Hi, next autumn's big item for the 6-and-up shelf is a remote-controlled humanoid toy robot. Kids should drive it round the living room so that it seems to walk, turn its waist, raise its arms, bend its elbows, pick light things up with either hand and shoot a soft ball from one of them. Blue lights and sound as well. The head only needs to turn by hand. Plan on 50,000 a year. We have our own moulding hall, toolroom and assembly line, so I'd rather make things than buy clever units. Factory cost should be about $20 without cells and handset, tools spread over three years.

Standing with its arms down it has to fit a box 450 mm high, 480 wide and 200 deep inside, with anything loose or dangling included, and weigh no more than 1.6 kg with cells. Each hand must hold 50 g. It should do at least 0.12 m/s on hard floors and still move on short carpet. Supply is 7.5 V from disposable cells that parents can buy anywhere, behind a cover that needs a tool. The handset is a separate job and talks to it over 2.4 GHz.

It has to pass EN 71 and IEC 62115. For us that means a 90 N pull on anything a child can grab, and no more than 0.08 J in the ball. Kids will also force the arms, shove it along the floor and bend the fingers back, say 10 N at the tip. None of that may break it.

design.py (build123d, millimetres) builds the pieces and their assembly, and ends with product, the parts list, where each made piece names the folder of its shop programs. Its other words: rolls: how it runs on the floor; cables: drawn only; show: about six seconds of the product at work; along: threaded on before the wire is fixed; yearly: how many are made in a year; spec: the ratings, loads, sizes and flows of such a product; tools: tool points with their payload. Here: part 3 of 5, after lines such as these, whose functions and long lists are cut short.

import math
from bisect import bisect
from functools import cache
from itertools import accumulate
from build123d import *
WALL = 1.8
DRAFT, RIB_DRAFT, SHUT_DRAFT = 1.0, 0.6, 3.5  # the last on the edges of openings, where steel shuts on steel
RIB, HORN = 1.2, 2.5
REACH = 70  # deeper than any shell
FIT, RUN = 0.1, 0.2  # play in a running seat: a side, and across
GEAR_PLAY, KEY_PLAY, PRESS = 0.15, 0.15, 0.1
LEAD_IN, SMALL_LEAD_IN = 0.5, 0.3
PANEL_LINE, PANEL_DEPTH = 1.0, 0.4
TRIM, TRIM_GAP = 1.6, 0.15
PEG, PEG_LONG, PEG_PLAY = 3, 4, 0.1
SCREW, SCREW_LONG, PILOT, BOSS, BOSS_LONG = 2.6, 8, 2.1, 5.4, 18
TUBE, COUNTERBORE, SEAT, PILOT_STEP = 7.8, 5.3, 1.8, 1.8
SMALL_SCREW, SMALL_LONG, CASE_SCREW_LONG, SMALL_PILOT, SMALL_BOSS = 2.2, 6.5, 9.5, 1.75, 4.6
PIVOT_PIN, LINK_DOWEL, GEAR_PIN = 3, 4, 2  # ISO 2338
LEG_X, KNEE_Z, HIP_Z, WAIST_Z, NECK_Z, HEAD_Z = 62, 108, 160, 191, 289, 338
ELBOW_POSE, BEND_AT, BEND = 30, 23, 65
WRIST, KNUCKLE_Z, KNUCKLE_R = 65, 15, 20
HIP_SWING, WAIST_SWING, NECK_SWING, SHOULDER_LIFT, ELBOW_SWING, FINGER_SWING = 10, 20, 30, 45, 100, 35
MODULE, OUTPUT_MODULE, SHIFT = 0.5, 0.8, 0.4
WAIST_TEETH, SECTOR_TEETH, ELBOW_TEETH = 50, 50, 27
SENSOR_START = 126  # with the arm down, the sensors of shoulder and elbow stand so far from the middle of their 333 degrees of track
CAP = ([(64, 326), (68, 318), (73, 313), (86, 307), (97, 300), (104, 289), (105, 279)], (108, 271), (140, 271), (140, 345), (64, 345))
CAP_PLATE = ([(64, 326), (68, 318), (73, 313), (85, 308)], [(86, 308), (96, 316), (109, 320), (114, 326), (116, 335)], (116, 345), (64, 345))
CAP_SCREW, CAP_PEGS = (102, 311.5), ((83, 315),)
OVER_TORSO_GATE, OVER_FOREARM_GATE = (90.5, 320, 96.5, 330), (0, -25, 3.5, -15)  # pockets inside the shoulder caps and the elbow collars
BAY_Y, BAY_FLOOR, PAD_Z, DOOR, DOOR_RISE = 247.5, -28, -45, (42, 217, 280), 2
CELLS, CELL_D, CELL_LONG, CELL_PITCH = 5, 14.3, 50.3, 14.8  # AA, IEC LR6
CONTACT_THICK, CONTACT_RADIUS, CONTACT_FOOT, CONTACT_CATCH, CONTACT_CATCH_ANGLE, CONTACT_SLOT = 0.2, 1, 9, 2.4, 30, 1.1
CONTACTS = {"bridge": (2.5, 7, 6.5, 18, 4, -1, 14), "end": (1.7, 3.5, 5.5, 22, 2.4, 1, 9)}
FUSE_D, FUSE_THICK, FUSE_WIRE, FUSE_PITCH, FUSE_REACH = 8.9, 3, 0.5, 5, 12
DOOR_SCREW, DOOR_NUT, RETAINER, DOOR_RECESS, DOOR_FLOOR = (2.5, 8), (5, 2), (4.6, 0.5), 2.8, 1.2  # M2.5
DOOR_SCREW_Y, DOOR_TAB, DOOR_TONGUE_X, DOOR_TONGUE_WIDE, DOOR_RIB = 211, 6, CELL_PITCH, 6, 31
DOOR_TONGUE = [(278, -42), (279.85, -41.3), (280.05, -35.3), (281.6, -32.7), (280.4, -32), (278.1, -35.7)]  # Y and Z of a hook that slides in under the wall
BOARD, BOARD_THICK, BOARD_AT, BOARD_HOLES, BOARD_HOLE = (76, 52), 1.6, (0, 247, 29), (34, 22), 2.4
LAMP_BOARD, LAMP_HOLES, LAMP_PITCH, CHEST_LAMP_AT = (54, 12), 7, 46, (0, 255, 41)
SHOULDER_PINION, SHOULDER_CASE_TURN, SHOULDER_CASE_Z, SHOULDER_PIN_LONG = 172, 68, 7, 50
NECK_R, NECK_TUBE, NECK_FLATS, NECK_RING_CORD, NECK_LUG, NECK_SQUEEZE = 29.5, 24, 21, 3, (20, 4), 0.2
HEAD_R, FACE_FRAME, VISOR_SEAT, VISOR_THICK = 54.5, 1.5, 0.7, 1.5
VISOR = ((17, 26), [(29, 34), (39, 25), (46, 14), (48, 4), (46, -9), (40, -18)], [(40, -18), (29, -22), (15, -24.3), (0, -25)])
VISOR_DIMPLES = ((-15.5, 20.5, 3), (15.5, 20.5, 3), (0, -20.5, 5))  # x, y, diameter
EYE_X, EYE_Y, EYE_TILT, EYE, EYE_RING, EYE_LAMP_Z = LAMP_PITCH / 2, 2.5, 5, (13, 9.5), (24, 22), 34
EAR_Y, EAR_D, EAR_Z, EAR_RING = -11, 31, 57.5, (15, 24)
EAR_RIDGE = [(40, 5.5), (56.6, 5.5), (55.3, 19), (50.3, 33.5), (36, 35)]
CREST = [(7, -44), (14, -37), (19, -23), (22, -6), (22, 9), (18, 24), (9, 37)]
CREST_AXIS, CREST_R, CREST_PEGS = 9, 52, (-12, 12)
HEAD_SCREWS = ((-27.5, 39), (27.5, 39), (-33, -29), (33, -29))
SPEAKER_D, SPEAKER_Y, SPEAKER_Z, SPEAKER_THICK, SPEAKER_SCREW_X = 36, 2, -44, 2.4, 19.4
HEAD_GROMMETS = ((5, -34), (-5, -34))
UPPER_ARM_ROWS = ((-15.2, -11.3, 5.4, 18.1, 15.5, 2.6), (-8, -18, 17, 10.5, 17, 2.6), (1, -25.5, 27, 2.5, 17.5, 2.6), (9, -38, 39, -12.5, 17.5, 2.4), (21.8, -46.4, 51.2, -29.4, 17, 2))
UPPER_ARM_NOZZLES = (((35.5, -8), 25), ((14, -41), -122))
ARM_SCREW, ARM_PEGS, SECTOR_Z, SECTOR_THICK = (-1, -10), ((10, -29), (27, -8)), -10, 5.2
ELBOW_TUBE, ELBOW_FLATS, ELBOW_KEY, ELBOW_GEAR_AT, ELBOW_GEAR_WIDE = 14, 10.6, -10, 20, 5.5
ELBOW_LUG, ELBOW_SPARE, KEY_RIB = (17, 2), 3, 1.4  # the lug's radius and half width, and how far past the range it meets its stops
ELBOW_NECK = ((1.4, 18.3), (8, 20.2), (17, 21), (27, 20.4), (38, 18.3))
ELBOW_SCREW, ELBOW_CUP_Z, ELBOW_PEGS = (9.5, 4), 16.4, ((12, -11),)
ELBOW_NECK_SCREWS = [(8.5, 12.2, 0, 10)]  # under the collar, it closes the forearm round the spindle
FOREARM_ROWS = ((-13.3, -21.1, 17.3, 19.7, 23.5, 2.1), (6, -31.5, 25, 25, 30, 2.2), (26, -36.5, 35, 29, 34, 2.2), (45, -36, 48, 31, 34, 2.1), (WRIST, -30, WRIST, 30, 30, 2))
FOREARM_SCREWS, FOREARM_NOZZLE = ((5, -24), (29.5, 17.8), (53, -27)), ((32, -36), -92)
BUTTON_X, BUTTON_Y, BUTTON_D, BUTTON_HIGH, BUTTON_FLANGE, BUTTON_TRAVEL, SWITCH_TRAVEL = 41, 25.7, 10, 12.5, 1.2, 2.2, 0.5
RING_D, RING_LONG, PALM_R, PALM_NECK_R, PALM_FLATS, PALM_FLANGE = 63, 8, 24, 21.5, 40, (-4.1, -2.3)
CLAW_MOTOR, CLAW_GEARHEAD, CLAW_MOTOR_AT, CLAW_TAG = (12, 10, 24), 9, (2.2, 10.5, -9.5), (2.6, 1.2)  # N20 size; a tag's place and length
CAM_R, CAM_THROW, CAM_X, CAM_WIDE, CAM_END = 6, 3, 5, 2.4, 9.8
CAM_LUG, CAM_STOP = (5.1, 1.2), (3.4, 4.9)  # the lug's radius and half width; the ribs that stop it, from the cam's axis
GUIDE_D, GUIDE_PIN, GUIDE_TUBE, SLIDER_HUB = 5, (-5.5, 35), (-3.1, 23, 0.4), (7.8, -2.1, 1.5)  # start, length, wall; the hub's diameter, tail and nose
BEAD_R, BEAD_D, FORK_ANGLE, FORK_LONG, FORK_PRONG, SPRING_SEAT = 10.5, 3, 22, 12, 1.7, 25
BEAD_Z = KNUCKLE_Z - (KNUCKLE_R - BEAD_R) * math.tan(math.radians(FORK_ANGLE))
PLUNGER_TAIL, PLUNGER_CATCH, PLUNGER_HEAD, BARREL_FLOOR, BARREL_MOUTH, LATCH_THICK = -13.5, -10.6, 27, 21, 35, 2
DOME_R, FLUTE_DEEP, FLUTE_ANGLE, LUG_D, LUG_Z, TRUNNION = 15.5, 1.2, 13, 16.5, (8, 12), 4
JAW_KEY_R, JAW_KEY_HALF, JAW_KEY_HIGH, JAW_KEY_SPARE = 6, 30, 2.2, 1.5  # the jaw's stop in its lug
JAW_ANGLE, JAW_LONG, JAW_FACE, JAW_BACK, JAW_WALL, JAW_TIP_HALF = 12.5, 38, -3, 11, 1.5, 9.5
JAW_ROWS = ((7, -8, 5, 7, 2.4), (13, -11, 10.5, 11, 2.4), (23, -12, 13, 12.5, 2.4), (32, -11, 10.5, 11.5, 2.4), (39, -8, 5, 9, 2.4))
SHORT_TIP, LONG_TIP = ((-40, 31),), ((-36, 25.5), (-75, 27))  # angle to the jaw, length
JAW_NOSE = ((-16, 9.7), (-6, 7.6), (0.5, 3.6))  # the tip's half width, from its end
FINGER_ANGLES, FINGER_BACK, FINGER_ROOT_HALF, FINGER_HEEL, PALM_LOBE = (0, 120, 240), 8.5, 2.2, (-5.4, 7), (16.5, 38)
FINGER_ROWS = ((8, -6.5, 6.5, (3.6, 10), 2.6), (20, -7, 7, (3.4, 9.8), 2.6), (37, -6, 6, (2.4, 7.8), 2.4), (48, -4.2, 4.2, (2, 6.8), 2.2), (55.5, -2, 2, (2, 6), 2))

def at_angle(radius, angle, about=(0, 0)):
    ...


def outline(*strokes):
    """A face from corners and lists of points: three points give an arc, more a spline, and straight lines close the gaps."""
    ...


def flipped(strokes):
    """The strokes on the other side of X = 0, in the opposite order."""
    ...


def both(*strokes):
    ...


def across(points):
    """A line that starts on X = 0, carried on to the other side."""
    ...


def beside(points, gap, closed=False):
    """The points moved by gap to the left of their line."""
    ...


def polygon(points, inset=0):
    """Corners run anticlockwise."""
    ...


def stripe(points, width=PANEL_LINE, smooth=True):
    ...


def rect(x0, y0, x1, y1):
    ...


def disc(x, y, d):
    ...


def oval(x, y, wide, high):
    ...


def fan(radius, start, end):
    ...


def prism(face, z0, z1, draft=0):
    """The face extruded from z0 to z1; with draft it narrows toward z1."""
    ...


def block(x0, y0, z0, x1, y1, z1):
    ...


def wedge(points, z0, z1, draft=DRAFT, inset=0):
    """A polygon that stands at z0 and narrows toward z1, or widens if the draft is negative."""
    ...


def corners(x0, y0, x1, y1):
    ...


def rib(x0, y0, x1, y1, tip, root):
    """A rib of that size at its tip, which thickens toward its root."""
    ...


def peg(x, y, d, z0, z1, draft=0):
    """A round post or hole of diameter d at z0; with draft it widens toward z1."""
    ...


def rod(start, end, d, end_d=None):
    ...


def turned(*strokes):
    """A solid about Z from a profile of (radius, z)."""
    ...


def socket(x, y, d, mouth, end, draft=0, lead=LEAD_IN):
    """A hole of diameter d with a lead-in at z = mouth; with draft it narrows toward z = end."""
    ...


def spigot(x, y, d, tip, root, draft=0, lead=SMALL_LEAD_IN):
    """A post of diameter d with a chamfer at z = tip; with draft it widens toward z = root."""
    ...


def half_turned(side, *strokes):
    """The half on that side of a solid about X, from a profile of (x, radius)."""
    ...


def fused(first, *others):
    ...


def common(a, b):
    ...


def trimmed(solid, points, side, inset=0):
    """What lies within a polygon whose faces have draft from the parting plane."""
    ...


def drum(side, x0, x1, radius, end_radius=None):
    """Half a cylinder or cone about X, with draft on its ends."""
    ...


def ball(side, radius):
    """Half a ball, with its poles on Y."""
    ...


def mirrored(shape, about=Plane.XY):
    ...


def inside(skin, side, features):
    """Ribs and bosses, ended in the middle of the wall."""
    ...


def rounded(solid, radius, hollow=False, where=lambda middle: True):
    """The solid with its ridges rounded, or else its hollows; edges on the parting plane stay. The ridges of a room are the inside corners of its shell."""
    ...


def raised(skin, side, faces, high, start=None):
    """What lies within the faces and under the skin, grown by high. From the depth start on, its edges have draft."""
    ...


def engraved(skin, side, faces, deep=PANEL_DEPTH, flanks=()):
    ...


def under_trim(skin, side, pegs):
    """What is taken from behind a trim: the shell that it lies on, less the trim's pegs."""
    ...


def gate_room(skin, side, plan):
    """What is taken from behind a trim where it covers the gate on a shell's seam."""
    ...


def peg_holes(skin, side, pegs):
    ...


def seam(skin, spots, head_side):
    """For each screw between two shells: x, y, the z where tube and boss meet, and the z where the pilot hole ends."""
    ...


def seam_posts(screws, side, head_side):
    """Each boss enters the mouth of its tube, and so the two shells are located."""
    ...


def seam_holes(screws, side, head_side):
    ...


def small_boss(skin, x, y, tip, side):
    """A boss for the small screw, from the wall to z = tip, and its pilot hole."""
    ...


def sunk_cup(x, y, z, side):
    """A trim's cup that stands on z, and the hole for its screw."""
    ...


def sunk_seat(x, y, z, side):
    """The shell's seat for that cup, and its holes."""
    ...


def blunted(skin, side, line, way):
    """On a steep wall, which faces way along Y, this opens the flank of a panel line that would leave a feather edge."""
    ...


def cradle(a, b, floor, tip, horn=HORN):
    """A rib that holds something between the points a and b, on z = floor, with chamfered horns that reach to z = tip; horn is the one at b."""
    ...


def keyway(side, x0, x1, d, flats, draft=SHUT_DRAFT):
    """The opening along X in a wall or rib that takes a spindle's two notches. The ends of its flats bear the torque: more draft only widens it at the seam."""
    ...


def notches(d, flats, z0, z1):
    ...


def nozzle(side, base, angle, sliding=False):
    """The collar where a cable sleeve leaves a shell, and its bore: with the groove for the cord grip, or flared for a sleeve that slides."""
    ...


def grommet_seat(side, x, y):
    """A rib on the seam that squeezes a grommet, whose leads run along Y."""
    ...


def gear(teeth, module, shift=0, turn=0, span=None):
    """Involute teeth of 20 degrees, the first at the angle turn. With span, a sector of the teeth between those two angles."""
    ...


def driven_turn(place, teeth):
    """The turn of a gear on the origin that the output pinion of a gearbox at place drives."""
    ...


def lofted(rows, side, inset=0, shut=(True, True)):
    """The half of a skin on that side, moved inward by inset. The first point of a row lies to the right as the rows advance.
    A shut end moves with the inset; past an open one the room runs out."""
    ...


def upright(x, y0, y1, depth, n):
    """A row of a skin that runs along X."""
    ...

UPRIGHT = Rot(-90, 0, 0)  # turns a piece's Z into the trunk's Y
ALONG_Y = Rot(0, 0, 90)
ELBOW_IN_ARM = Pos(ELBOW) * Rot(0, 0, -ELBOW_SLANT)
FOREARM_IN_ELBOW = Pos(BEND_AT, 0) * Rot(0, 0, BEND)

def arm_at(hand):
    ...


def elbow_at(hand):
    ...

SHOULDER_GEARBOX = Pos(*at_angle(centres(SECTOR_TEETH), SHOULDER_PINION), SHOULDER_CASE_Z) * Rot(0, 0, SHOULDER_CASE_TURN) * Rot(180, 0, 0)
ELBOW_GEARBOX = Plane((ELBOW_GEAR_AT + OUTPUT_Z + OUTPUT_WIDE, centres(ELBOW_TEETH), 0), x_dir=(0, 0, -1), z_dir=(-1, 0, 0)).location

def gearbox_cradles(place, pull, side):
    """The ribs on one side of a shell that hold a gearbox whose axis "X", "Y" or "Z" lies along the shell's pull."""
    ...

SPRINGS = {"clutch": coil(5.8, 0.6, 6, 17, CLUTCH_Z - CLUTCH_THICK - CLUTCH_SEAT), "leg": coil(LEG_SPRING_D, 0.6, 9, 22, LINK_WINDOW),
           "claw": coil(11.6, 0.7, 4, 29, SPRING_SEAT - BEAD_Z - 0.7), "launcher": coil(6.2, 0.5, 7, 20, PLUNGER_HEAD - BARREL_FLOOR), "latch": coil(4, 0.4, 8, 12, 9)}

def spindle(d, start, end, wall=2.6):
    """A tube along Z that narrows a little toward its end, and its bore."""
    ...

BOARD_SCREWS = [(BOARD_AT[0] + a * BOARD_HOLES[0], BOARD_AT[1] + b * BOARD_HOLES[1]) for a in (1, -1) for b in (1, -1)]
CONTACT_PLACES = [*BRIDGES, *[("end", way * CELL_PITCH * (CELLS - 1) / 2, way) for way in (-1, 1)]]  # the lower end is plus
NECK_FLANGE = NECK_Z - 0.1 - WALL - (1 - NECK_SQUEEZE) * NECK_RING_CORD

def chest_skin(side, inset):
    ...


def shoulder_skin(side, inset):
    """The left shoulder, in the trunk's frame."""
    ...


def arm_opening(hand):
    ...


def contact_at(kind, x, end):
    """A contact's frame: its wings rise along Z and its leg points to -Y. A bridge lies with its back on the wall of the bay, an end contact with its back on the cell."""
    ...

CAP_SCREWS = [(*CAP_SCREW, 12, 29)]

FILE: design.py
def cap_half(side):
    with BuildPart() as cap:
        add(raised(shoulder_skin, side, [outline(*CAP)], TRIM, 0))
        add(raised(shoulder_skin, side, [outline(*[[(x + 0.4, y + 0.4) for x, y in s] if isinstance(s, list) else s for s in CAP_PLATE])], TRIM + 0.9, 0))
        add(under_trim(shoulder_skin, side, CAP_PEGS).cut(*seam_posts(CAP_SCREWS, side, -1)), mode=Mode.SUBTRACT)
        if side < 0:
            x, y, meet, _ = CAP_SCREWS[0]
            add(peg(x, y, TUBE, meet + PILOT_STEP, 0, RIB_DRAFT))
        add([*seam_holes(CAP_SCREWS, side, -1), arm_opening(1), gate_room(shoulder_skin, side, OVER_TORSO_GATE)], mode=Mode.SUBTRACT)
    return cap.part


@cache
def make_left_cap_front():
    return cap_half(1)


@cache
def make_left_cap_back():
    return cap_half(-1)


def make_right_cap_front():
    return mirrored(make_left_cap_front(), Plane.YZ)


def make_right_cap_back():
    return mirrored(make_left_cap_back(), Plane.YZ)


DOOR_CROWN = [(-30, DOOR[1] + 1), (30, DOOR[1] + 1), (40, 243), (40, DOOR[2] - 5), (-40, DOOR[2] - 5), (-40, 243)]


def door_skin(side, inset):
    """The door follows the back, and swells in its middle."""
    crown = common(wedge(DOOR_CROWN, -40, -52, 42, inset * 1.4 - 4), chest_skin(side, inset - TRIM - TRIM_GAP - DOOR_RISE))
    return fused(chest_skin(side, inset - TRIM - TRIM_GAP), crown)


def door_tongues():
    tongue = common(Solid.extrude(Plane.YZ.offset(-5) * outline(*DOOR_TONGUE), (10, 0, 0)), wedge(corners(-DOOR_TONGUE_WIDE / 2, 270, DOOR_TONGUE_WIDE / 2, 290), -43, -30, RIB_DRAFT))
    return [Pos(way * DOOR_TONGUE_X, 0) * tongue for way in (1, -1)]


def make_battery_door():
    half, low, high = DOOR
    lines = [across([(0, 262), (6, 262), (7, 265), (16, 265), (26, 259), (35, 264)]), across([(0, 238), (4, 239), (6, 241), (20, 243), (33, 240)]),
             *[[(way * x, y) for x, y in line] for line in (((13, 220), (17, 234), (22, 242.5)), ((23.5, 242), (28, 250), (28.5, 260.3)), ((29.5, 261), (31.5, 274))) for way in (1, -1)]]
    tip = BAY_FLOOR - CELL_D - 0.4
    ribs = [rib(-DOOR_RIB, y, DOOR_RIB, y + RIB, tip, -REACH) for y in (238, 256)]  # these hold the cells down
    room = rounded(door_skin(-1, TRIM), TRIM / 2, where=lambda p: p.Z < BAY_FLOOR).cut(*ribs)
    with BuildPart() as door:
        add(common(rounded(door_skin(-1, 0), TRIM / 2, hollow=True), wedge(corners(-half, low, half, high), -36, -REACH, 2)))
        add(engraved(chest_skin, -1, [stripe(line, smooth=False) for line in lines], PANEL_DEPTH - TRIM - TRIM_GAP - DOOR_RISE), mode=Mode.SUBTRACT)
        add(rounded(room, 0.5, where=lambda p: p.Z < tip - 3 and abs(p.X) < DOOR_RIB - 1), mode=Mode.SUBTRACT)
        add([block(-DOOR_TAB, DOOR_SCREW_Y - 3.4, PAD_Z, DOOR_TAB, low + 0.6, PAD_Z - WALL), *door_tongues()])
        add(peg(0, DOOR_SCREW_Y, DOOR_SCREW[0] + RUN, PAD_Z, -REACH), mode=Mode.SUBTRACT)
    return door.part


def contact_leaf(start, angle, long):
    """A bend that starts at X = start on the strip Y = 0 to its thickness, and the flat beyond it."""
    outer = CONTACT_RADIUS + CONTACT_THICK
    bend = lambda r: [at_angle(r, -90 + angle * k / 2, (start, outer)) for k in range(3)]
    return bend(outer), at_angle(long, angle, bend(outer)[-1]), at_angle(long, angle, bend(CONTACT_RADIUS)[-1]), bend(CONTACT_RADIUS)[::-1]


def contact(kind):
    """A leaf with two wings; the tip of its leg snaps behind the floor of the bay. It presses with 6 N, and still with 3 N on the shortest cells."""
    half, high, long, angle, leg, hook, _ = CONTACTS[kind]
    wing = contact_leaf(half, angle, long)
    catch = Plane((0, 0, CONTACT_THICK * (hook < 0)), x_dir=(0, -1, 0), z_dir=(-hook, 0, 0)) * outline(*contact_leaf(CONTACT_FOOT, CONTACT_CATCH_ANGLE, CONTACT_CATCH))
    with BuildPart() as leaf:
        add([block(-half, -high / 2, 0, half, high / 2, CONTACT_THICK), block(-leg / 2, -CONTACT_FOOT, 0, leg / 2, 0, CONTACT_THICK)])
        extrude(catch, leg / 2, both=True)
        for strokes in (wing, flipped(wing)):
            extrude(Plane.XZ * outline(*strokes), high / 2, both=True)
    return leaf.part


def make_bridge_contact():
    """A wing bears on each of two cells."""
    return contact("bridge")


def make_end_contact():
    """An arch: both wings stand on the wall and its crown bears on the middle of the cell, so that it cannot rock."""
    return contact("end")


def fuse_at():
    """The fuse lies on the floor of the bay, inside the torso, with one lead on the catch of the plus contact."""
    knee = contact_leaf(CONTACT_FOOT, CONTACT_CATCH_ANGLE, 0.9)[1]
    along, out = at_angle(FUSE_WIRE / 2 - 0.02, CONTACT_CATCH_ANGLE - 90, knee)
    return Pos((contact_at(*CONTACT_PLACES[CELLS - 1]) * Pos(0, -along, out)).position)


def make_fuse():
    """A radial PTC fuse."""
    with BuildPart() as fuse:
        with Locations((FUSE_REACH, FUSE_PITCH / 2)):
            Cylinder(FUSE_D / 2, FUSE_THICK)
        fillet(fuse.edges().filter_by(GeomType.CIRCLE), 1)
        add([rod((x, y, 0), (FUSE_REACH, y, 0), FUSE_WIRE) for x, y in ((-1.2, 0), (3, FUSE_PITCH))])
    return fuse.part


def make_cell():
    r = CELL_D / 2
    with BuildPart() as cell:
        add(turned((0, 0), (r - 0.4, 0), (r, 0.5), (r, 48.6), (r - 0.4, 49.1), (2.55, 49.1), (2.55, CELL_LONG), (0, CELL_LONG)))
    return cell.part


def circuit_board(size, holes):
    with BuildPart() as board:
        with BuildSketch():
            Rectangle(*size)
            with Locations(*holes):
                Circle(BOARD_HOLE / 2, mode=Mode.SUBTRACT)
        extrude(amount=BOARD_THICK)
    return board.part


def make_main_board():
    return circuit_board(BOARD, [(x - BOARD_AT[0], y - BOARD_AT[1]) for x, y in BOARD_SCREWS])


def make_lamp_board():
    return circuit_board(LAMP_BOARD, [(way * LAMP_HOLES, 0) for way in (1, -1)])


# ---------------------------------------------------------------- Head, about the middle of its ball

NECK_Y = NECK_Z - HEAD_Z
NECK_SPINDLE_AT = Pos(0, NECK_FLANGE) * UPRIGHT
SPEAKER_SCREWS = [(way * SPEAKER_SCREW_X, SPEAKER_Y) for way in (1, -1)]


def head_ball(side, inset):
    return ball(side, HEAD_R - inset)


@cache
def head_skin(side, inset):
    neck = trimmed(ALONG_Y * half_turned(side, (-60, 0), (-30, 0), (-30, NECK_R - inset), (-60, NECK_R - inset)), corners(-40, NECK_Y, 40, -35), side, inset)
    ridge = wedge(EAR_RIDGE, 0, side * (9 - inset), 4, inset)
    return fused(trimmed(head_ball(side, inset), corners(-70, NECK_Y + 1, 70, 70), side, inset), neck, ridge, mirrored(ridge, Plane.YZ))


def visor_cone(grow=0):
    """The cone from the middle of the head through the visor's edge, so that the edge stands square to the wall."""
    corner, edge, chin = VISOR

    def seen(point, z):
        x, y = point[0] * (1 + grow / 90), point[1] + grow * (point[1] - 2) / 30
        return x * z / math.sqrt(HEAD_R ** 2 - x * x - y * y), y * z / math.sqrt(HEAD_R ** 2 - x * x - y * y)

    def section(z):
        half = [seen(corner, z), [seen(p, z) for p in edge]]
        return outline(*half, [seen(p, z) for p in across(chin[::-1])[::-1]], *flipped(half)).outer_wire().moved(Pos(0, 0, z))
    return Solid.make_loft([section(10), section(60)], ruled=True)


def head_openings(side):
    """The crest and the ear pods are cemented on the front; the back is cut away round them, so that it comes off."""
    neck = ALONG_Y * keyway(side, NECK_Y - 25, NECK_Y + 4, NECK_TUBE, NECK_FLATS)
    ears = [rod((way * 45, EAR_Y, 0), (way * 80, EAR_Y, 0), 4 + PEG_PLAY if side > 0 else EAR_D + 0.3) for way in (1, -1)]
    if side > 0:
        return [neck, *ears, *[rod((x, 45, 0), (x, 80, 0), PEG + PEG_PLAY) for x in CREST_PEGS]]
    tail = [(x + 0.2, -y - 0.2) for x, y in CREST[4:]]
    on_seam = (tail[0][0] - tail[0][1] * math.tan(math.radians(SHUT_DRAFT)), 0)
    return [neck, *ears, Solid.extrude(Plane.XZ.offset(-33) * both(on_seam, tail), (0, 40, 0))]


def speaker_holes():
    rings = ((0, 1, 0), (5.5, 8, 0), (11, 8, 0))
    return [peg(*at_angle(r, 360 * k / count + turn, (0, SPEAKER_Y)), 1.6, -48, -60) for r, count, turn in rings for k in range(count)]


def head_half(side):
    screws = seam(head_skin, HEAD_SCREWS, -1)
    features, holes = [*seam_posts(screws, side, -1), *[grommet_seat(side, *spot) for spot in HEAD_GROMMETS]], seam_holes(screws, side, -1)
    if side > 0:
        holes += [visor_cone(-2.2), visor_cone().cut(head_ball(1, VISOR_SEAT)), peg(0, -31, 2, 35, REACH)]
    else:
        features.append(peg(0, SPEAKER_Y, SPEAKER_D + 2.6, SPEAKER_Z + SPEAKER_THICK, -REACH, DRAFT))
        holes += [peg(0, SPEAKER_Y, SPEAKER_D + 0.2, SPEAKER_Z, -30), *speaker_holes()]
        for x, y in SPEAKER_SCREWS:
            boss, pilot = small_boss(head_ball, x, y, SPEAKER_Z + SPEAKER_THICK, -1)
            features.append(boss)
            holes.append(pilot)
    with BuildPart() as head:
        add(head_skin(side, 0))
        if side > 0:
            frame = both((10, 32), (22, 38.5), [(29, 39), (41.5, 27.5), (49, 15), (51, 4), (48.5, -11), (41.5, -22)], (31, -33), (15, -37.5))
            add(raised(head_ball, 1, [frame], FACE_FRAME, 10))
            add(raised(head_ball, 1, [stripe([(way * x, y) for x, y in line], 3) for line in (((26, 41.5), (26, 45), (25.5, 52)), ((33, 38), (33.5, 41), (33.5, 47))) for way in (1, -1)], 1.8, 0))
        else:
            add(engraved(head_ball, -1, [stripe(across([(0, -12), (15, -13), (30, -16), (42, -20.5), (48, -23)]))]), mode=Mode.SUBTRACT)
        add(head_skin(side, WALL), mode=Mode.SUBTRACT)
        sound = peg(0, SPEAKER_Y, SPEAKER_D - 2, -REACH, -30, DRAFT)
        add(inside(head_skin, side, [feature.cut(sound) for feature in features]))
        add([*holes, *head_openings(side)], mode=Mode.SUBTRACT)
    return head.part


def make_head_front():
    return head_half(1)


def make_head_back():
    return head_half(-1)

def eye_plans(grow=0):
    """Each eye is a pupil inside two brackets."""
    w, h = EYE[0] / 2 + grow, EYE[1] / 2 + grow
    pupil = [(-w + 1.5, -h), (w - 1.5, -h), (w, -h + 1.5), (w, h - 1.5), (w - 1.5, h), (-w + 1.5, h), (-w, h - 1.5), (-w, -h + 1.5)]
    a, b = EYE_RING[0] / 2 - 1, EYE_RING[1] / 2 - 1
    line = [(-a, 1.5 - grow), (-a, b - 4), (-a + 4, b), (a - 4, b), (a, b - 4), (a, 1.5 - grow)]
    brackets = [stripe([(x, way * y) for x, y in line], 2 + 2 * grow, smooth=False) for way in (1, -1)]
    return [Pos(way * EYE_X, EYE_Y) * Rot(0, 0, way * EYE_TILT) * face for way in (1, -1) for face in (polygon(pupil), *brackets)]


def make_visor():
    with BuildPart() as visor:
        add(common(head_ball(1, VISOR_SEAT - FIT - VISOR_THICK), visor_cone(-0.2)))
        add([head_ball(1, VISOR_SEAT - FIT), *[prism(face, 20, REACH) for face in eye_plans(0.1)]], mode=Mode.SUBTRACT)
        add(engraved(head_ball, 1, [disc(*spot) for spot in VISOR_DIMPLES], VISOR_SEAT - FIT - VISOR_THICK + PANEL_DEPTH), mode=Mode.SUBTRACT)
    return visor.part


def make_eye_lens():
    """Light guides that reach through the visor, on a mask that carries the lamp board."""
    back = VISOR_SEAT + 1.3
    with BuildPart() as lens:
        add(raised(head_ball, 1, eye_plans(), VISOR_THICK - VISOR_SEAT - FIT))
        add(raised(head_ball, 1, [both((33, EYE_Y - 13.3), (37.5, EYE_Y - 8), (37.5, EYE_Y + 8), (33, EYE_Y + 13.3))], -VISOR_SEAT))
        add(head_ball(1, back).cut(*[peg(way * LAMP_HOLES, EYE_Y, SMALL_BOSS, EYE_LAMP_Z, REACH, RIB_DRAFT) for way in (1, -1)]), mode=Mode.SUBTRACT)
        add([peg(way * LAMP_HOLES, EYE_Y, SMALL_PILOT, EYE_LAMP_Z, 49, -0.5) for way in (1, -1)], mode=Mode.SUBTRACT)
    return lens.part


def crest_skin(side, inset):
    """Z is up, and Y runs to the back of the head."""
    r = CREST_R - inset
    return Pos(0, -1.5, CREST_AXIS) * half_turned(1, (-26, 0), (26, 0), [(26, r - 10.8 - 0.4 * inset), (0, r), (-26, r - 10.8 - 0.4 * inset)])


def crest_body(inset):
    edge = beside(CREST, inset)
    return raised(crest_skin, 1, [outline(edge, *flipped([edge]))], -inset, 28)


def make_crest():
    """Its skirt is cemented on the head's front, and closes the opening in the back."""
    shield = [(-1.2, -41.2), (-8, -36.5), (-9, -27), (-5, -20), (5, -20), (9, -27), (8, -36.5), (1.2, -41.2)]
    inner = [(-1.2, -38.9), (-5.9, -35.5), (-6.8, -27.4), (-3.3, -21.4)]
    lines = [stripe(shield, smooth=False), *[stripe([(way * x, y) for x, y in inner], smooth=False) for way in (1, -1)],
             *[stripe([(way * x, y) for x, y in line]) for line in (((5, -19), (6, 0), (5.5, 18), (4, 33)), ((13, -27), (14, -8), (14, 8), (11, 26))) for way in (1, -1)]]
    with BuildPart() as crest:
        add(crest_body(0))
        add(engraved(crest_skin, 1, lines), mode=Mode.SUBTRACT)
        pegs = [spigot(x, 0, PEG - 0.1, 49, 70, RIB_DRAFT) for x in CREST_PEGS]
        add([crest_body(WALL).cut(*pegs), ball(1, HEAD_R + 0.05).cut(*pegs)], mode=Mode.SUBTRACT)
    return crest.part


def ear_strip(inset=0):
    """The part of the ear pod that runs up the head's ridge."""
    line = [(y, x) for x, y in ((56.7, 1.4), *EAR_RIDGE[2:4])]
    face = outline(*beside(line, TRIM_GAP + 0.1), *beside(line, TRIM - inset)[::-1])
    return common(Solid.extrude(Plane.YZ.offset(-5) * face, (10, 0, 0)), prism(both((4, 0), (2.2, 33)), 40, 70))


def make_ear_pod():
    """Z points out of the side of the head."""
    with BuildPart() as pod:
        add([peg(0, EAR_Y, EAR_D - 0.6, EAR_Z, 44, DRAFT), peg(0, EAR_Y, EAR_RING[0] - 0.2, EAR_Z + 2.6, EAR_Z)])
        post = peg(0, EAR_Y, 3.9, 49.5, 70, RIB_DRAFT)
        add(fused(ball(1, HEAD_R + TRIM_GAP), peg(0, EAR_Y, EAR_D - 3.8, EAR_Z - 1.6, 40, DRAFT), peg(0, EAR_Y, EAR_RING[0] - 3.2, EAR_Z + 1, 40, DRAFT)).cut(post), mode=Mode.SUBTRACT)
        add(ear_strip())
    return pod.part


def make_ear_ring():
    inner, outer = EAR_RING[0] / 2, EAR_RING[1] / 2
    with BuildPart() as ring:
        add(turned((inner, 0), (outer, 0), [(outer - 0.1, 1.8), (outer - 0.6, 2.8), (outer - 1.6, 3.2)], (inner + 0.8, 3.2), (inner, 2.6)))
    return ring.part


def neck_notches():
    low = NECK_Z - NECK_FLANGE
    return notches(NECK_TUBE, NECK_FLATS, low - 0.1, low + WALL + 0.12)


def make_neck_spindle():
    """Keyed into the head; its flange presses a soft rubber ring (50 Shore A) against the torso, which holds the head as it is turned."""
    tube, bore = spindle(NECK_TUBE, 0, 9, 2.8)
    with BuildPart() as neck:
        add([tube, peg(0, 0, NECK_TUBE + 7, -2, 0), block(-NECK_LUG[1], NECK_TUBE / 2, -2, NECK_LUG[1], NECK_LUG[0], 0)])
        add([bore, *neck_notches()], mode=Mode.SUBTRACT)
    return neck.part


def make_neck_ring():
    with BuildPart() as ring:
        Torus((NECK_TUBE + NECK_RING_CORD) / 2, NECK_RING_CORD / 2)
    return ring.part


def make_speaker():
    r = SPEAKER_D / 2
    with BuildPart() as speaker:
        add(turned((0, 1.2), (r - 2, 0), (r, 0), (r, SPEAKER_THICK), (r - 2, SPEAKER_THICK), (9, 3.4), (8, 6), (0, 6)))
    return speaker.part


# ---------------------------------------------------------------- Upper arm and elbow: the right arm takes the left one's pieces, turned round

ELBOW_IN_FOREARM = FOREARM_IN_ELBOW.inverse()
ELBOW_SPINDLE_AT = ELBOW_IN_ARM * Plane((ELBOW_GEAR_AT + ELBOW_GEAR_WIDE, 0, 0), x_dir=(0, 1, 0), z_dir=(-1, 0, 0)).location
ARM_SCREWS = [(*ARM_SCREW, SECTOR_Z + SECTOR_THICK, -12.5)]


def upper_arm_skin(side, inset):
    return lofted(UPPER_ARM_ROWS, side, inset)


def upper_arm_openings(side):
    gear_slot = Rot(0, 0, 145) * wedge(corners(1, -14, 40, 17), 0, SECTOR_Z - 0.4, SHUT_DRAFT)
    return [ELBOW_IN_ARM * keyway(side, -4, 30, ELBOW_TUBE - RUN, ELBOW_FLATS), *[nozzle(side, *spot)[1] for spot in UPPER_ARM_NOZZLES], *[gear_slot] * (side < 0)]


def elbow_key(side):
    """A box round the spindle: two cheeks lie on its flats, from the end wall to a bulkhead that takes the pull and has a notch for the cable."""
    near, far = ELBOW_FLATS / 2 + FIT, ELBOW_FLATS / 2 + FIT + KEY_RIB
    seat = keyway(side, ELBOW_KEY - 3, 0, ELBOW_TUBE - RUN, ELBOW_FLATS, RIB_DRAFT)
    bulkhead = rib(ELBOW_KEY - KEY_RIB / 2, -30, ELBOW_KEY + KEY_RIB / 2, 30, 0, side * 25).cut(seat, wedge(corners(-15, -30, -5, -far - 3), 0, side * 5, RIB_DRAFT))
    return [ELBOW_IN_ARM * part for part in (bulkhead, *[rib(ELBOW_KEY, way * near, 0, way * far, 0, side * 25) for way in (1, -1)])]


def upper_arm_half(side):
    features = [*elbow_key(side), *seam_posts(ARM_SCREWS, side, 1), peg(0, 0, 6.4, SECTOR_Z + SECTOR_THICK + FIT if side > 0 else SECTOR_Z, side * REACH, RIB_DRAFT)]
    holes = [*seam_holes(ARM_SCREWS, side, 1), peg(0, 0, PIVOT_PIN + RUN, side * 18, -side * 6, 0.5)]
    if side > 0:
        features += [spigot(x, y, PEG, -4, REACH, RIB_DRAFT) for x, y in ARM_PEGS]
        holes.append(peg(*ARM_SCREW, TUBE + 1, SECTOR_Z, SECTOR_Z + SECTOR_THICK))
    else:
        features += [peg(x, y, BOSS + 0.4, -0.1, -REACH, RIB_DRAFT) for x, y in ARM_PEGS]
        holes += [socket(x, y, PEG + 0.16, -0.1, -10, 0.5) for x, y in ARM_PEGS]
    biceps = stripe([(6, -27.5), (15, -22), (25, -24), (32, -32), (34, -38)])
    with BuildPart() as arm:
        add([upper_arm_skin(side, 0), *[nozzle(side, *spot)[0] for spot in UPPER_ARM_NOZZLES]])
        add(engraved(upper_arm_skin, side, [biceps]), mode=Mode.SUBTRACT)
        add(rounded(upper_arm_skin(side, WALL), WALL / 2), mode=Mode.SUBTRACT)
        add(upper_arm_openings(side), mode=Mode.SUBTRACT)
        add(inside(upper_arm_skin, side, features))
        add(holes, mode=Mode.SUBTRACT)
    return arm.part


def make_upper_arm_cover():
    return upper_arm_half(1)


def make_upper_arm_base():
    return upper_arm_half(-1)


def make_shoulder_sector():
    """It turns with the arm, keyed by the boss of the arm's screw."""
    span = (SHOULDER_PINION - SHOULDER_LIFT - 14, SHOULDER_PINION + 22)
    with BuildPart() as sector:
        extrude(gear(SECTOR_TEETH, OUTPUT_MODULE, -SHIFT, driven_turn(SHOULDER_GEARBOX * Rot(0, 0, -SENSOR_START), SECTOR_TEETH), span), SECTOR_THICK)
        add([peg(0, 0, 11, 0, SECTOR_THICK), peg(*ARM_SCREW, 9, 2, SECTOR_THICK), prism(stripe([(0, 0), ARM_SCREW], 7), 2, SECTOR_THICK)])
        pocket = outline([at_angle(16.5, span[0] + 12 + k * (span[1] - span[0] - 24) / 2) for k in range(3)], at_angle(7, span[1] - 22), at_angle(7, span[0] + 22))
        add([prism(pocket, SECTOR_THICK, 2, 2), peg(0, 0, PIVOT_PIN + RUN, 0, 6), peg(*ARM_SCREW, BOSS + 0.15, 0, 6)], mode=Mode.SUBTRACT)
    return sector.part


def elbow_notches():
    face = ELBOW_GEAR_AT + ELBOW_GEAR_WIDE
    return notches(ELBOW_TUBE, ELBOW_FLATS, face - ELBOW_NECK[0][0] + 0.15, face - ELBOW_KEY + KEY_RIB / 2 + RUN)


def make_elbow_spindle():
    """Keyed into the upper arm: the forearm turns on it, its gearbox walks round the gear, and its two stops meet the lug."""
    tube, bore = spindle(ELBOW_TUBE, ELBOW_GEAR_WIDE, ELBOW_GEAR_AT + ELBOW_GEAR_WIDE - ELBOW_KEY + 3.7, 3.2)
    turn = driven_turn((arm_at(1) * ELBOW_SPINDLE_AT).inverse() * elbow_at(1) * ELBOW_GEARBOX * Rot(0, 0, -SENSOR_START), ELBOW_TEETH)
    reach, half = ELBOW_LUG
    with BuildPart() as spindle_gear:
        extrude(gear(ELBOW_TEETH, OUTPUT_MODULE, -SHIFT, turn), ELBOW_GEAR_WIDE)
        add([tube, wedge(corners(-half, 8, half, reach), 0, ELBOW_GEAR_WIDE - 0.4, RIB_DRAFT)])
        add([bore, peg(0, 0, ELBOW_TUBE - 0.6, ELBOW_GEAR_WIDE - 2.6, 0, DRAFT), *elbow_notches()], mode=Mode.SUBTRACT)
    return spindle_gear.part


@cache
def elbow_skin(side, inset):
    """The forearm's neck under the blue collar, in the elbow's frame."""
    line = [(x, r - inset) for x, r in ((-1, 17.3), *ELBOW_NECK)]
    whole = half_turned(side, (line[0][0], 0), (line[-1][0], 0), line[::-1])
    return trimmed(whole, corners(ELBOW_NECK[0][0] + max(inset, 0), -30, 50, 30), side)


def mitre(side):
    """All that lies beyond the forearm's first section, in the elbow's frame."""
    x0, y0, x1, y1 = FOREARM_ROWS[0][:4]
    return FOREARM_IN_ELBOW * Pos(x0, y0) * Rot(0, 0, math.degrees(math.atan2(y1 - y0, x1 - x0))) * wedge(corners(-30, -50, 80, 0.2), 0, side * 40, -RIB_DRAFT)


def elbow_collar_half(side):
    cup, hole = sunk_cup(*ELBOW_SCREW, side * ELBOW_CUP_Z, side)
    beneath = under_trim(elbow_skin, side, ELBOW_PEGS)
    with BuildPart() as collar:
        add([elbow_skin(side, -TRIM), raised(elbow_skin, side, [rect(13.5, -30, 21.5, -9)], TRIM + 1.4, 0)])
        add([beneath.cut(cup) if side > 0 else beneath, mitre(side)], mode=Mode.SUBTRACT)
        add(gate_room(elbow_skin, side, OVER_FOREARM_GATE), mode=Mode.SUBTRACT)
        if side > 0:
            add(hole, mode=Mode.SUBTRACT)
    return collar.part


def make_elbow_collar_screwed():
    return mirrored(elbow_collar_half(1))


def make_elbow_collar_plain():
    return mirrored(elbow_collar_half(-1))


# ---------------------------------------------------------------- Forearm: +Z is the back of the left one and the front of the right one

def barrel_skin(side, inset):
    return lofted(FOREARM_ROWS, side, inset)


@cache
def forearm_skin(side, inset):
    return fused(barrel_skin(side, inset), ELBOW_IN_FOREARM * elbow_skin(side, inset).cut(Pos(5, 0) * mitre(side)))


BUTTON_AT = Pos(BUTTON_X, 0) * ALONG_Y
LATCH_Z = PLUNGER_CATCH + 0.05
LAUNCH = PALM_FLANGE[0] - PLUNGER_CATCH
LATCH_FOOT, LATCH_SPINE = -8, -6.2
TACT = (6, 6, 3.5)
TACT_Y = BUTTON_Y - 3.5 - TACT[2]


def forearm_openings(side):
    return [ELBOW_IN_FOREARM * rod((-25, 0, 0), (ELBOW_GEAR_AT, 0, 0), ELBOW_TUBE + RUN), keyway(side, WRIST - 4, WRIST + 30, 2 * PALM_NECK_R, PALM_FLATS),
            nozzle(side, *FOREARM_NOZZLE)[1], BUTTON_AT * rod((BUTTON_Y, 0, 0), (60, 0, 0), BUTTON_D + RUN)]


def hand_fittings(hand, side):
    """What holds the claw motor and stops its cam, and what holds the launcher's latch or the grip switch."""
    (wide, thick, long), (face, middle, along) = CLAW_MOTOR, CLAW_MOTOR_AT
    x, back, under, ribs = WRIST + along, face - long, middle - wide / 2 - FIT, []
    front_plate, rear_plate = face - RIB / 2, face - CLAW_GEARHEAD + RIB / 2  # of the motor's gearhead
    latch, floor = WRIST + LATCH_Z, LATCH_SPINE - 2 - FIT
    if side > 0:
        ribs += [cradle((x - thick / 2 - FIT, y), (x + thick / 2 + FIT, y), middle + wide / 2 + FIT, middle + 2, -1.5) for y in (back + 5, front_plate)]
        ribs.append(rib(x - 8, -1, x - 8 + RIB, front_plate, middle + 8, 40))  # ties the front cradle to that of the elbow's gearbox
        ribs.append(cradle((x, face + FIT), (x, back - FIT), middle + wide / 2 + FIT, middle + 4, 5))  # it runs into a screw's boss
        ribs.append(rib(x - CAM_STOP[1], CAM_END + 0.3, x + CAM_STOP[1], CAM_END + 0.3 + RIB, middle + 1.8, 40))  # keeps the cam on its shaft
        ribs += [rib(x + way * CAM_STOP[0], CAM_X + CAM_WIDE + 0.4, x + way * CAM_STOP[1], CAM_END + 1, middle + CAM_LUG[1], 40) for way in (1, -1)]  # the cam's lug stops on their ends
    else:
        seat = LATCH_FOOT - SPRINGS["latch"]["fitted_length"] - FIT
        ribs.append(rib(x - 4, seat - RIB, x + 4, seat, under, -40))
        # Two horns, braced by a web, hold the gearhead down against the push of the cam's stops; in the left forearm the latch slides between them
        ribs += [cradle((latch - FIT, rear_plate), (latch + LATCH_THICK + FIT, rear_plate), floor, under), rib(x - RIB / 2, seat, x + RIB / 2, rear_plate, floor, -40)]
    if hand > 0 and side < 0:
        ribs.append(cradle((latch - FIT, 17), (latch + LATCH_THICK + FIT, 17), floor, -5))
    elif hand > 0:
        ribs.append(cradle((latch - FIT, 19), (latch + LATCH_THICK + FIT, 19), 4 + FIT, 1))
    else:
        ribs += [cradle((BUTTON_X + way * 2.4, TACT_Y - FIT), (BUTTON_X + way * 2.4, TACT_Y + TACT[2] + FIT), side * (3 + FIT), side) for way in (1, -1)]
        ribs.append(cradle((BUTTON_X - 3 - FIT, TACT_Y + 1.7), (BUTTON_X + 3 + FIT, TACT_Y + 1.7), side * (3 + FIT), side))
    return ribs


def elbow_stop(hand, side):
    """A web beside the gear, whose edge the spindle's lug meets: one half of the forearm ends the swing down, the other the swing up."""
    angle = 90 + ELBOW_POSE - ELBOW_SPARE if side == hand else 270 - ELBOW_POSE - ELBOW_SWING - ELBOW_SPARE
    swept = Rot(side * angle, 0, 0) * block(0, -10, -side * ELBOW_LUG[1], 40, 40, side * 40)
    web = rib(ELBOW_GEAR_AT + 1.6, -25, ELBOW_GEAR_AT + 3.8, 2, 0, side * 30)
    return ELBOW_IN_FOREARM * web.cut(swept, rod((0, 0, 0), (40, 0, 0), OUTPUT_MODULE * (ELBOW_TEETH + 3)))


def forearm_half(hand, side):
    screws = seam(forearm_skin, FOREARM_SCREWS, hand)
    bearing = ELBOW_IN_FOREARM * rib(ELBOW_GEAR_AT - 1.7, -25, ELBOW_GEAR_AT - 0.3, 10, 0, side * 30)
    features = [*seam_posts(screws, side, hand), *gearbox_cradles(ELBOW_IN_FOREARM * ELBOW_GEARBOX, "X", side), *hand_fittings(hand, side), elbow_stop(hand, side),
                rib(BUTTON_X - 7, BUTTON_Y + BUTTON_FLANGE + 0.15, BUTTON_X + 7, 35, 0, side * 25)]
    holes = [*seam_holes(screws, side, hand), *[ELBOW_IN_FOREARM * hole for hole in peg_holes(elbow_skin, side, ELBOW_PEGS)]]
    features += [ELBOW_IN_FOREARM * post for post in seam_posts(ELBOW_NECK_SCREWS, side, -1)]
    holes += [ELBOW_IN_FOREARM * hole for hole in seam_holes(ELBOW_NECK_SCREWS, side, -1)]
    if side < 0:
        seat, seat_holes = sunk_seat(*ELBOW_SCREW, -ELBOW_CUP_Z, -1)
        features.append(ELBOW_IN_FOREARM * seat)
        holes.append(ELBOW_IN_FOREARM * seat_holes)
    round_button = [(19, 26.5), (26, 22.5), (35, 22.5), (44, 23.5), (53, 25), (59, 27), (61.5, 29.3)]
    panels = [stripe(round_button), stripe([(7, -30.5), (12, -26.5), (19, -25), (27, -25), (31, -28.5), (40, -29), (47, -32.8)], smooth=False)]
    spine = common(barrel_skin(side, -0.5), wedge(corners(9, -45, 27, -25), 0, side * 2.4))
    with BuildPart() as forearm:
        add([rounded(forearm_skin(side, 0), TRIM_GAP * 4, hollow=True), spine, nozzle(side, *FOREARM_NOZZLE)[0], BUTTON_AT * drum(side, BUTTON_Y, 33.5, 8)])
        add(engraved(barrel_skin, side, panels, flanks=[blunted(barrel_skin, side, round_button, 1)]), mode=Mode.SUBTRACT)
        add(rounded(forearm_skin(side, WALL), WALL / 2), mode=Mode.SUBTRACT)
        add(common(bearing, forearm_skin(side, WALL / 2)))
        add(inside(forearm_skin, side, features))
        add([*holes, *forearm_openings(side)], mode=Mode.SUBTRACT)
    return forearm.part


def make_left_forearm_back():
    return forearm_half(1, 1)


def make_left_forearm_front():
    return forearm_half(1, -1)


def make_right_forearm_front():
    return forearm_half(-1, 1)


def make_right_forearm_back():
    return forearm_half(-1, -1)


def make_button():
    r = BUTTON_D / 2
    with BuildPart() as button:
        add(turned((0, 0), (1.3, 0), (1.45, BUTTON_HIGH - 1.5), (r - 1.5, BUTTON_HIGH - 1.5), (r - 1.35, 0), (r + 1.3, 0), (r + 1.3, BUTTON_FLANGE), (r, BUTTON_FLANGE),
                   [(r - 0.12, BUTTON_HIGH - 1), (r - 0.4, BUTTON_HIGH - 0.3), (r - 1.1, BUTTON_HIGH)], (0, BUTTON_HIGH)))
    return button.part


def make_grip_switch():
    with BuildPart() as switch:
        Box(*TACT, align=(Align.CENTER, Align.CENTER, Align.MIN))
        add(peg(0, 0, 3.6, 1, 4), mode=Mode.SUBTRACT)
    return switch.part


def make_grip_switch_stem():
    with BuildPart() as stem:
        add(peg(0, 0, 3.5, 1 + SWITCH_TRAVEL, BUTTON_Y - TACT_Y))
    return stem.part


# ---------------------------------------------------------------- Both hands: Z runs along the forearm from the wrist, X toward the button

def make_wrist_ring():
    """A round bead on a narrow step."""
    bead, top = RING_LONG / 2 - 0.1, RING_LONG - 0.1
    centre = (RING_D / 2 - bead, RING_LONG / 2)
    foot = at_angle(bead, -48, centre)
    with BuildPart() as ring:
        add(turned((PALM_R + FIT, 0.1), (PALM_R + 1.7, 0.1), (PALM_R + 1.8, top - 1.8), [(centre[0] - 0.3, top - 1.8), (centre[0] + 0.8, top - 2.3), (centre[0] + 1.2, top - 3.3)], (centre[0] + 1.3, 0.1),
                   (foot[0], 0.1), [foot, at_angle(bead, 0, centre), at_angle(bead, 90, centre)], (PALM_R + FIT + 0.1, top)))
    return ring.part


CLAW_MOTOR_IN_HAND = Plane(CLAW_MOTOR_AT, x_dir=(0, 0, -1), z_dir=(1, 0, 0)).location


def make_claw_motor():
    """An N20 gear motor with its two solder tags; its front face is z = 0."""
    (wide, thick, long), (y, tag) = CLAW_MOTOR, CLAW_TAG
    with BuildPart() as motor:
        extrude(rect(-thick / 2, -wide / 2, thick / 2, wide / 2), -CLAW_GEARHEAD)
        extrude(common(disc(0, 0, wide), rect(-thick / 2, -wide, thick / 2, wide)), -long)
        add([peg(0, 0, 4, 0, 0.7), *[block(-0.6, way * y - 0.15, -long, 0.6, way * y + 0.15, -long - tag) for way in (1, -1)]])
        add(peg(0, 0, 3.06, -6.1, 1), mode=Mode.SUBTRACT)
    return motor.part


def d_shaft(d, z0, z1):
    return peg(0, 0, d, z0, z1).cut(block(d / 2 - 0.5, -2, 2, 2, 2, z1 + 1))


def make_claw_motor_shaft():
    with BuildPart() as shaft:
        add(d_shaft(3, -6, 10))
    return shaft.part


def make_claw_cam():
    """An eccentric: half a turn opens the claw. Its lug meets a stop at each dead centre, so that every stroke starts from a known place."""
    low, (reach, half) = CAM_X - CLAW_MOTOR_AT[0], CAM_LUG
    high = low + CAM_END - CAM_X
    with BuildPart() as cam:
        add([peg(CAM_THROW, 0, 2 * CAM_R, low, low + CAM_WIDE), peg(0, 0, 5.6, low, high), block(0, -half, low, reach, half, high)])
        add([d_shaft(3 - PRESS, 0, 9), rod((0, 0, low), (0, 0, low + 0.8), 3.5, 1.9)], mode=Mode.SUBTRACT)
    return cam.part


SLIDER_FOOT, SLIDER_WAIST = CLAW_MOTOR_AT[2] - CAM_THROW + CAM_R, (SLIDER_HUB[1] + BEAD_Z + SLIDER_HUB[2]) / 2


def make_claw_slider():
    """The cam pushes its blade, and its beaded rim lies in the forks of the fingers. Its hub runs greased on metal, and is long enough not to cock
    below a friction of 0.6; the spring's last coil grips its spigot."""
    (hub, tail, nose), middle, size = SLIDER_HUB, CLAW_MOTOR_AT[1], SPRINGS["claw"]
    blade = Solid.make_loft([rect(CAM_X + 0.2 - lean, 4.6 - lean, CAM_X + CAM_WIDE - 0.2 + lean, middle + 1 + lean).outer_wire().moved(Pos(0, 0, z)) for z, lean in ((SLIDER_FOOT, 0), (BEAD_Z, 0.17))])
    with BuildPart() as slider:
        add([peg(0, 0, 2 * BEAD_R, BEAD_Z - 0.7, BEAD_Z + 0.7), Pos(0, 0, BEAD_Z) * Solid.make_torus(BEAD_R, BEAD_D / 2), peg(0, 0, hub, tail, BEAD_Z, RIB_DRAFT), blade])
        add(spigot(0, 0, size["outer"] - 2 * size["wire"] + 0.04, BEAD_Z + nose, BEAD_Z, lead=0.2))
        add([socket(0, 0, GUIDE_D + RUN + 0.05, mouth, SLIDER_WAIST, RIB_DRAFT, SMALL_LEAD_IN) for mouth in (tail, BEAD_Z + nose)], mode=Mode.SUBTRACT)
    return slider.part


def fork(reach, flared=False):
    """Two prongs along +X that take the slider's bead. Flared, the front one passes the bead from the side."""
    gap, outer, bead = BEAD_D / 2 + FIT, BEAD_D / 2 + FIT + FORK_PRONG, 9.9
    tip = [(bead, gap), (FORK_LONG, gap + (FORK_LONG - bead) * math.tan(math.radians(FORK_ANGLE)))] if flared else [(FORK_LONG - 0.5, gap), (FORK_LONG, gap + 0.5)]
    return outline((reach, -outer), (FORK_LONG - 0.5, -outer + 0.2), (FORK_LONG, -gap - 0.5), (FORK_LONG - 0.5, -gap), (7.2, -gap), (7.2, gap), *tip, (FORK_LONG - 0.5, outer - 0.2), (reach, outer))


# ---------------------------------------------------------------- Right hand: two jaws on a domed palm, in the forearm's axes

@cache
def right_palm_skin(side, inset):
    r, centre = DOME_R - inset, KNUCKLE_Z + 1
    dome_half = half_turned(side, (3, 0), [(centre + r, 0), at_angle(r, 45, (centre, 0)), (centre, r)], (3, r))
    apex = DOME_R - FLUTE_DEEP - inset / math.sin(math.radians(60))
    flute = Solid.extrude(Plane.YZ * outline((0, side * apex), (5.2, side * (apex + 3)), (-5.2, side * (apex + 3))), (30, 0, 0))
    dome_half = dome_half.cut(*[Rot(way * FLUTE_ANGLE, 0, 0) * flute for way in (1, -1)])
    return fused(drum(side, PALM_FLANGE[0] + inset, 3, PALM_NECK_R - inset), drum(side, 0.15 + inset, RING_LONG - inset, PALM_R - inset), dome_half)


def right_palm_openings():
    jaws = [wedge(corners(RING_LONG - 0.4, way * 11, KNUCKLE_Z + 9, way * 40), 0, LUG_Z[0], RIB_DRAFT) for way in (1, -1)]
    return [*jaws, wedge(corners(-20, CAM_X - 0.3, 0, CAM_X + CAM_WIDE + 0.3), 0, 18.3, RIB_DRAFT)]


def make_right_palm():
    """Two of these make the palm."""
    lugs = [fused(peg(KNUCKLE_Z, y, LUG_D, *LUG_Z, -DRAFT), spigot(KNUCKLE_Z, y, 6.5, LUG_Z[1] + 1.8, LUG_Z[1], lead=0.6)).cut(wedge(corners(0, -40, RING_LONG - 0.1, 40), 0, 20, -DRAFT)) for y in (KNUCKLE_R, -KNUCKLE_R)]
    webs = [wedge(corners(RING_LONG - 1, way * 12.5, KNUCKLE_Z - 2, way * 20.4), *LUG_Z) for way in (1, -1)]
    swing = fan(JAW_KEY_R + RUN, JAW_ANGLE - JAW_KEY_HALF - JAW_KEY_SPARE, JAW_ANGLE + FINGER_SWING + JAW_KEY_HALF + JAW_KEY_SPARE)
    seat = Pos(KNUCKLE_Z, KNUCKLE_R) * fused(socket(0, 0, TRUNNION + RUN, LUG_Z[0], LUG_Z[1]), prism(swing, LUG_Z[0] - 1, LUG_Z[0] + JAW_KEY_HIGH + RUN))
    start, long = GUIDE_PIN
    with BuildPart() as palm:
        add([right_palm_skin(1, 0), common(drum(1, *PALM_FLANGE, PALM_R), block(-9, -30, 0, 0, 30, 30)), *lugs, *webs])
        add([wedge(corners(PALM_FLANGE[1], way * (PALM_FLATS / 2 - 0.25), 0.36, way * 30), 15, 0) for way in (1, -1)], mode=Mode.SUBTRACT)
        add(right_palm_skin(1, JAW_WALL).cut(rib(SPRING_SEAT + 0.1, -20, SPRING_SEAT + 1.4, 20, 0, 16), *[rib(-5, way * 18.4, 1.8, way * 30, 0, 30) for way in (1, -1)]), mode=Mode.SUBTRACT)
        add(drum(1, start - 1.4, PALM_FLANGE[0] + 0.5, GUIDE_D / 2 + 1.6))
        add([*right_palm_openings(), rod((start - FIT, 0, 0), (start + long + FIT, 0, 0), GUIDE_D + 0.04)], mode=Mode.SUBTRACT)
        add([seat, mirrored(seat, Plane.XZ)], mode=Mode.SUBTRACT)
    return palm.part


JAW = tuple(upright(*row) for row in JAW_ROWS)
JAW_SCREWS = {side: [(JAW_LONG - 8, 3, 0, -side * 8)] for side in (1, -1)}
PAD_X = 23


def tip_line(tip):
    line = [(JAW_LONG, 0)]
    for angle, long in tip:
        line.append(at_angle(long, angle, line[-1]))
    return line


def jaw_skin(tip):
    """X runs from the pivot to the knuckle, and the ribbed face looks to -Y."""
    line = tip_line(tip)
    short = at_angle(5, tip[-1][0] + 180, line[-1])
    inner, outer = beside(line[:-1] + [short], -3.5), beside(line[:-1] + [short], 4)
    plan = [*inner, at_angle(2.2, tip[-1][0] - 90, line[-1]), at_angle(2.2, tip[-1][0] + 90, line[-1]), *outer[::-1]]

    @cache
    def skin(side, inset):
        back = trimmed(lofted(JAW, side, inset), corners(0, JAW_FACE, 50, JAW_BACK), side, inset)
        nose = outline([(x, side * (z - inset)) for x, z in JAW_NOSE], (JAW_NOSE[-1][0], side * 12), (JAW_NOSE[0][0], side * 12))
        blade = wedge(plan, 0, side * (JAW_TIP_HALF - inset), inset=inset).cut(Pos(line[-1]) * Rot(0, 0, tip[-1][0]) * Solid.extrude(Plane.XZ.offset(-8) * nose, (0, -16, 0)))
        return fused(back, peg(0, 0, 13 - 2 * inset, side * (LUG_Z[0] - 0.2 - inset), 0, DRAFT), wedge(corners(0, -2.8, 12, 4.6), 0, side * (7 - inset), inset=inset),
                     peg(JAW_LONG, 0, 13 - 2 * inset, side * (11.5 - inset), 0, DRAFT), blade)
    return skin


SHORT_JAW, LONG_JAW = jaw_skin(SHORT_TIP), jaw_skin(LONG_TIP)


def pad_hole():
    return rod((PAD_X, JAW_BACK - 3, 0), (PAD_X, 30, 0), PEG + PEG_PLAY)


def jaw_half(tip, skin, side, head_side):
    line, screws = tip_line(tip), JAW_SCREWS[head_side]
    grips = [(Pos(x, JAW_FACE + 0.3), 10) for x in range(11, 31, 4)]
    grips += [(Pos(start) * Rot(0, 0, angle) * Pos(x, -3.2), min(JAW_TIP_HALF - 1.2, 4.5 + 0.25 * (long - x) + 9 * (start != line[-2])))
              for start, (angle, long) in zip(line, tip) for x in range(9 if start == line[0] else 5, int(long) - 4, 4)]
    grips += [(Pos(JAW_LONG, 0) * Rot(0, 0, angle) * Pos(0, -6.2), 9.5) for angle in (-38, -4)]
    back = [at_angle(5, tip[0][0], line[0]), *line[1:-1], at_angle(6, tip[-1][0] + 180, line[-1])]
    ridge = wedge([*beside(back, 3.4), *beside(back, 4.7)[::-1]], 0, side * 3.5)
    with BuildPart() as jaw:
        add([skin(side, 0), ridge, peg(0, 0, 13.7, side * 2.6, 0, DRAFT), spigot(0, 0, TRUNNION - 0.1, side * (LUG_Z[1] - 0.3), side * 7, RIB_DRAFT), spigot(JAW_LONG, 0, 6, side * 13, side * 11, lead=0.6)])
        add(prism(fan(JAW_KEY_R, -JAW_KEY_HALF, JAW_KEY_HALF), side * 7, side * (LUG_Z[0] + JAW_KEY_HIGH)))
        add([place * wedge(corners(-0.6, -1.2, 0.6, 0), 0, side * long, RIB_DRAFT) for place, long in grips])
        add(Rot(0, 0, -90 - FORK_ANGLE - JAW_ANGLE) * prism(fork(5.4, flared=True), 0, side * 2.6))
        add(skin(side, JAW_WALL).cut(*seam_posts(screws, side, head_side)), mode=Mode.SUBTRACT)
        if side == head_side:
            add(peg(*screws[0][:2], TUBE, -side * PILOT_STEP, 0))
        add([*seam_holes(screws, side, head_side), pad_hole()], mode=Mode.SUBTRACT)
    return jaw.part


def make_short_jaw_front():
    return jaw_half(SHORT_TIP, SHORT_JAW, 1, -1)


def make_short_jaw_back():
    return jaw_half(SHORT_TIP, SHORT_JAW, -1, -1)


def make_long_jaw_front():
    return jaw_half(LONG_TIP, LONG_JAW, -1, 1)


def make_long_jaw_back():
    return jaw_half(LONG_TIP, LONG_JAW, 1, 1)


def make_jaw_pad():
    with BuildPart() as pad:
        add(Solid.make_loft([oval(0, 0, 21 * f, 15 * f).outer_wire().moved(Pos(0, 0, z)) for f, z in ((1, 0), (0.9, 1.3), (0.7, 2.5), (0.42, 3.4), (0.1, 3.8))]))
        add(peg(0, 0, PEG, -2.8, 0))
    return pad.part

# ---------------------------------------------------------------- Left hand: three fingers round the launcher

PALM_SCREWS = [(*at_angle(PALM_LOBE[0], angle + PALM_LOBE[1]), 6, 20) for angle in FINGER_ANGLES]
FINGER = tuple(upright(*row) for row in FINGER_ROWS)
FINGER_PIN, FINGER_DRILL, FINGER_REAMER, FINGER_DRILLED = 12, 1.9, 1.98, 7.5


def knuckle_at(angle):
    """Z is the finger's pin, X runs along the forearm and Y away from its axis."""
    return Rot(0, 0, angle) * Plane((KNUCKLE_R, 0, KNUCKLE_Z), x_dir=(0, 0, 1), z_dir=(0, 1, 0)).location


FINGER_IN_KNUCKLE = Rot(0, 0, -FORK_ANGLE) * Pos(0, FINGER_BACK) * UPRIGHT


@cache
def left_palm_skin(side, inset):
    i = inset
    body = turned((0, 0.15), (PALM_R - 0.1 - 0.9 * i, 0.15), (PALM_R - 1.1 * i, RING_LONG - i), (20.5 - i, RING_LONG - i), [(20.3 - i, 14), (19 - i, 18 - i / 2), (14.8 - i / 2, 21.5 - i)],
                  [(14.8 - i / 2, 21.5 - i), (12.4 - i, 27.5 - i / 2), (7.5 - i / 2, BARREL_MOUTH - i)], (0, BARREL_MOUTH - i))
    lobe = turned((0, 0.15), (5.6 - i, 0.15), [(5.4 - i, 20), (3.9 - 0.7 * i, 23.6 - 0.7 * i), (1, 25.3 - i)], (0, 25.3 - i))
    return fused(body, *[Pos(at_angle(PALM_LOBE[0], angle + way * PALM_LOBE[1])) * lobe for angle in FINGER_ANGLES for way in (1, -1)])


def finger_slots():
    return [Rot(0, 0, angle) * wedge(corners(11, -FINGER_ROOT_HALF - 0.3, 40, FINGER_ROOT_HALF + 0.3), RING_LONG + 0.1, 40, -RIB_DRAFT) for angle in FINGER_ANGLES]
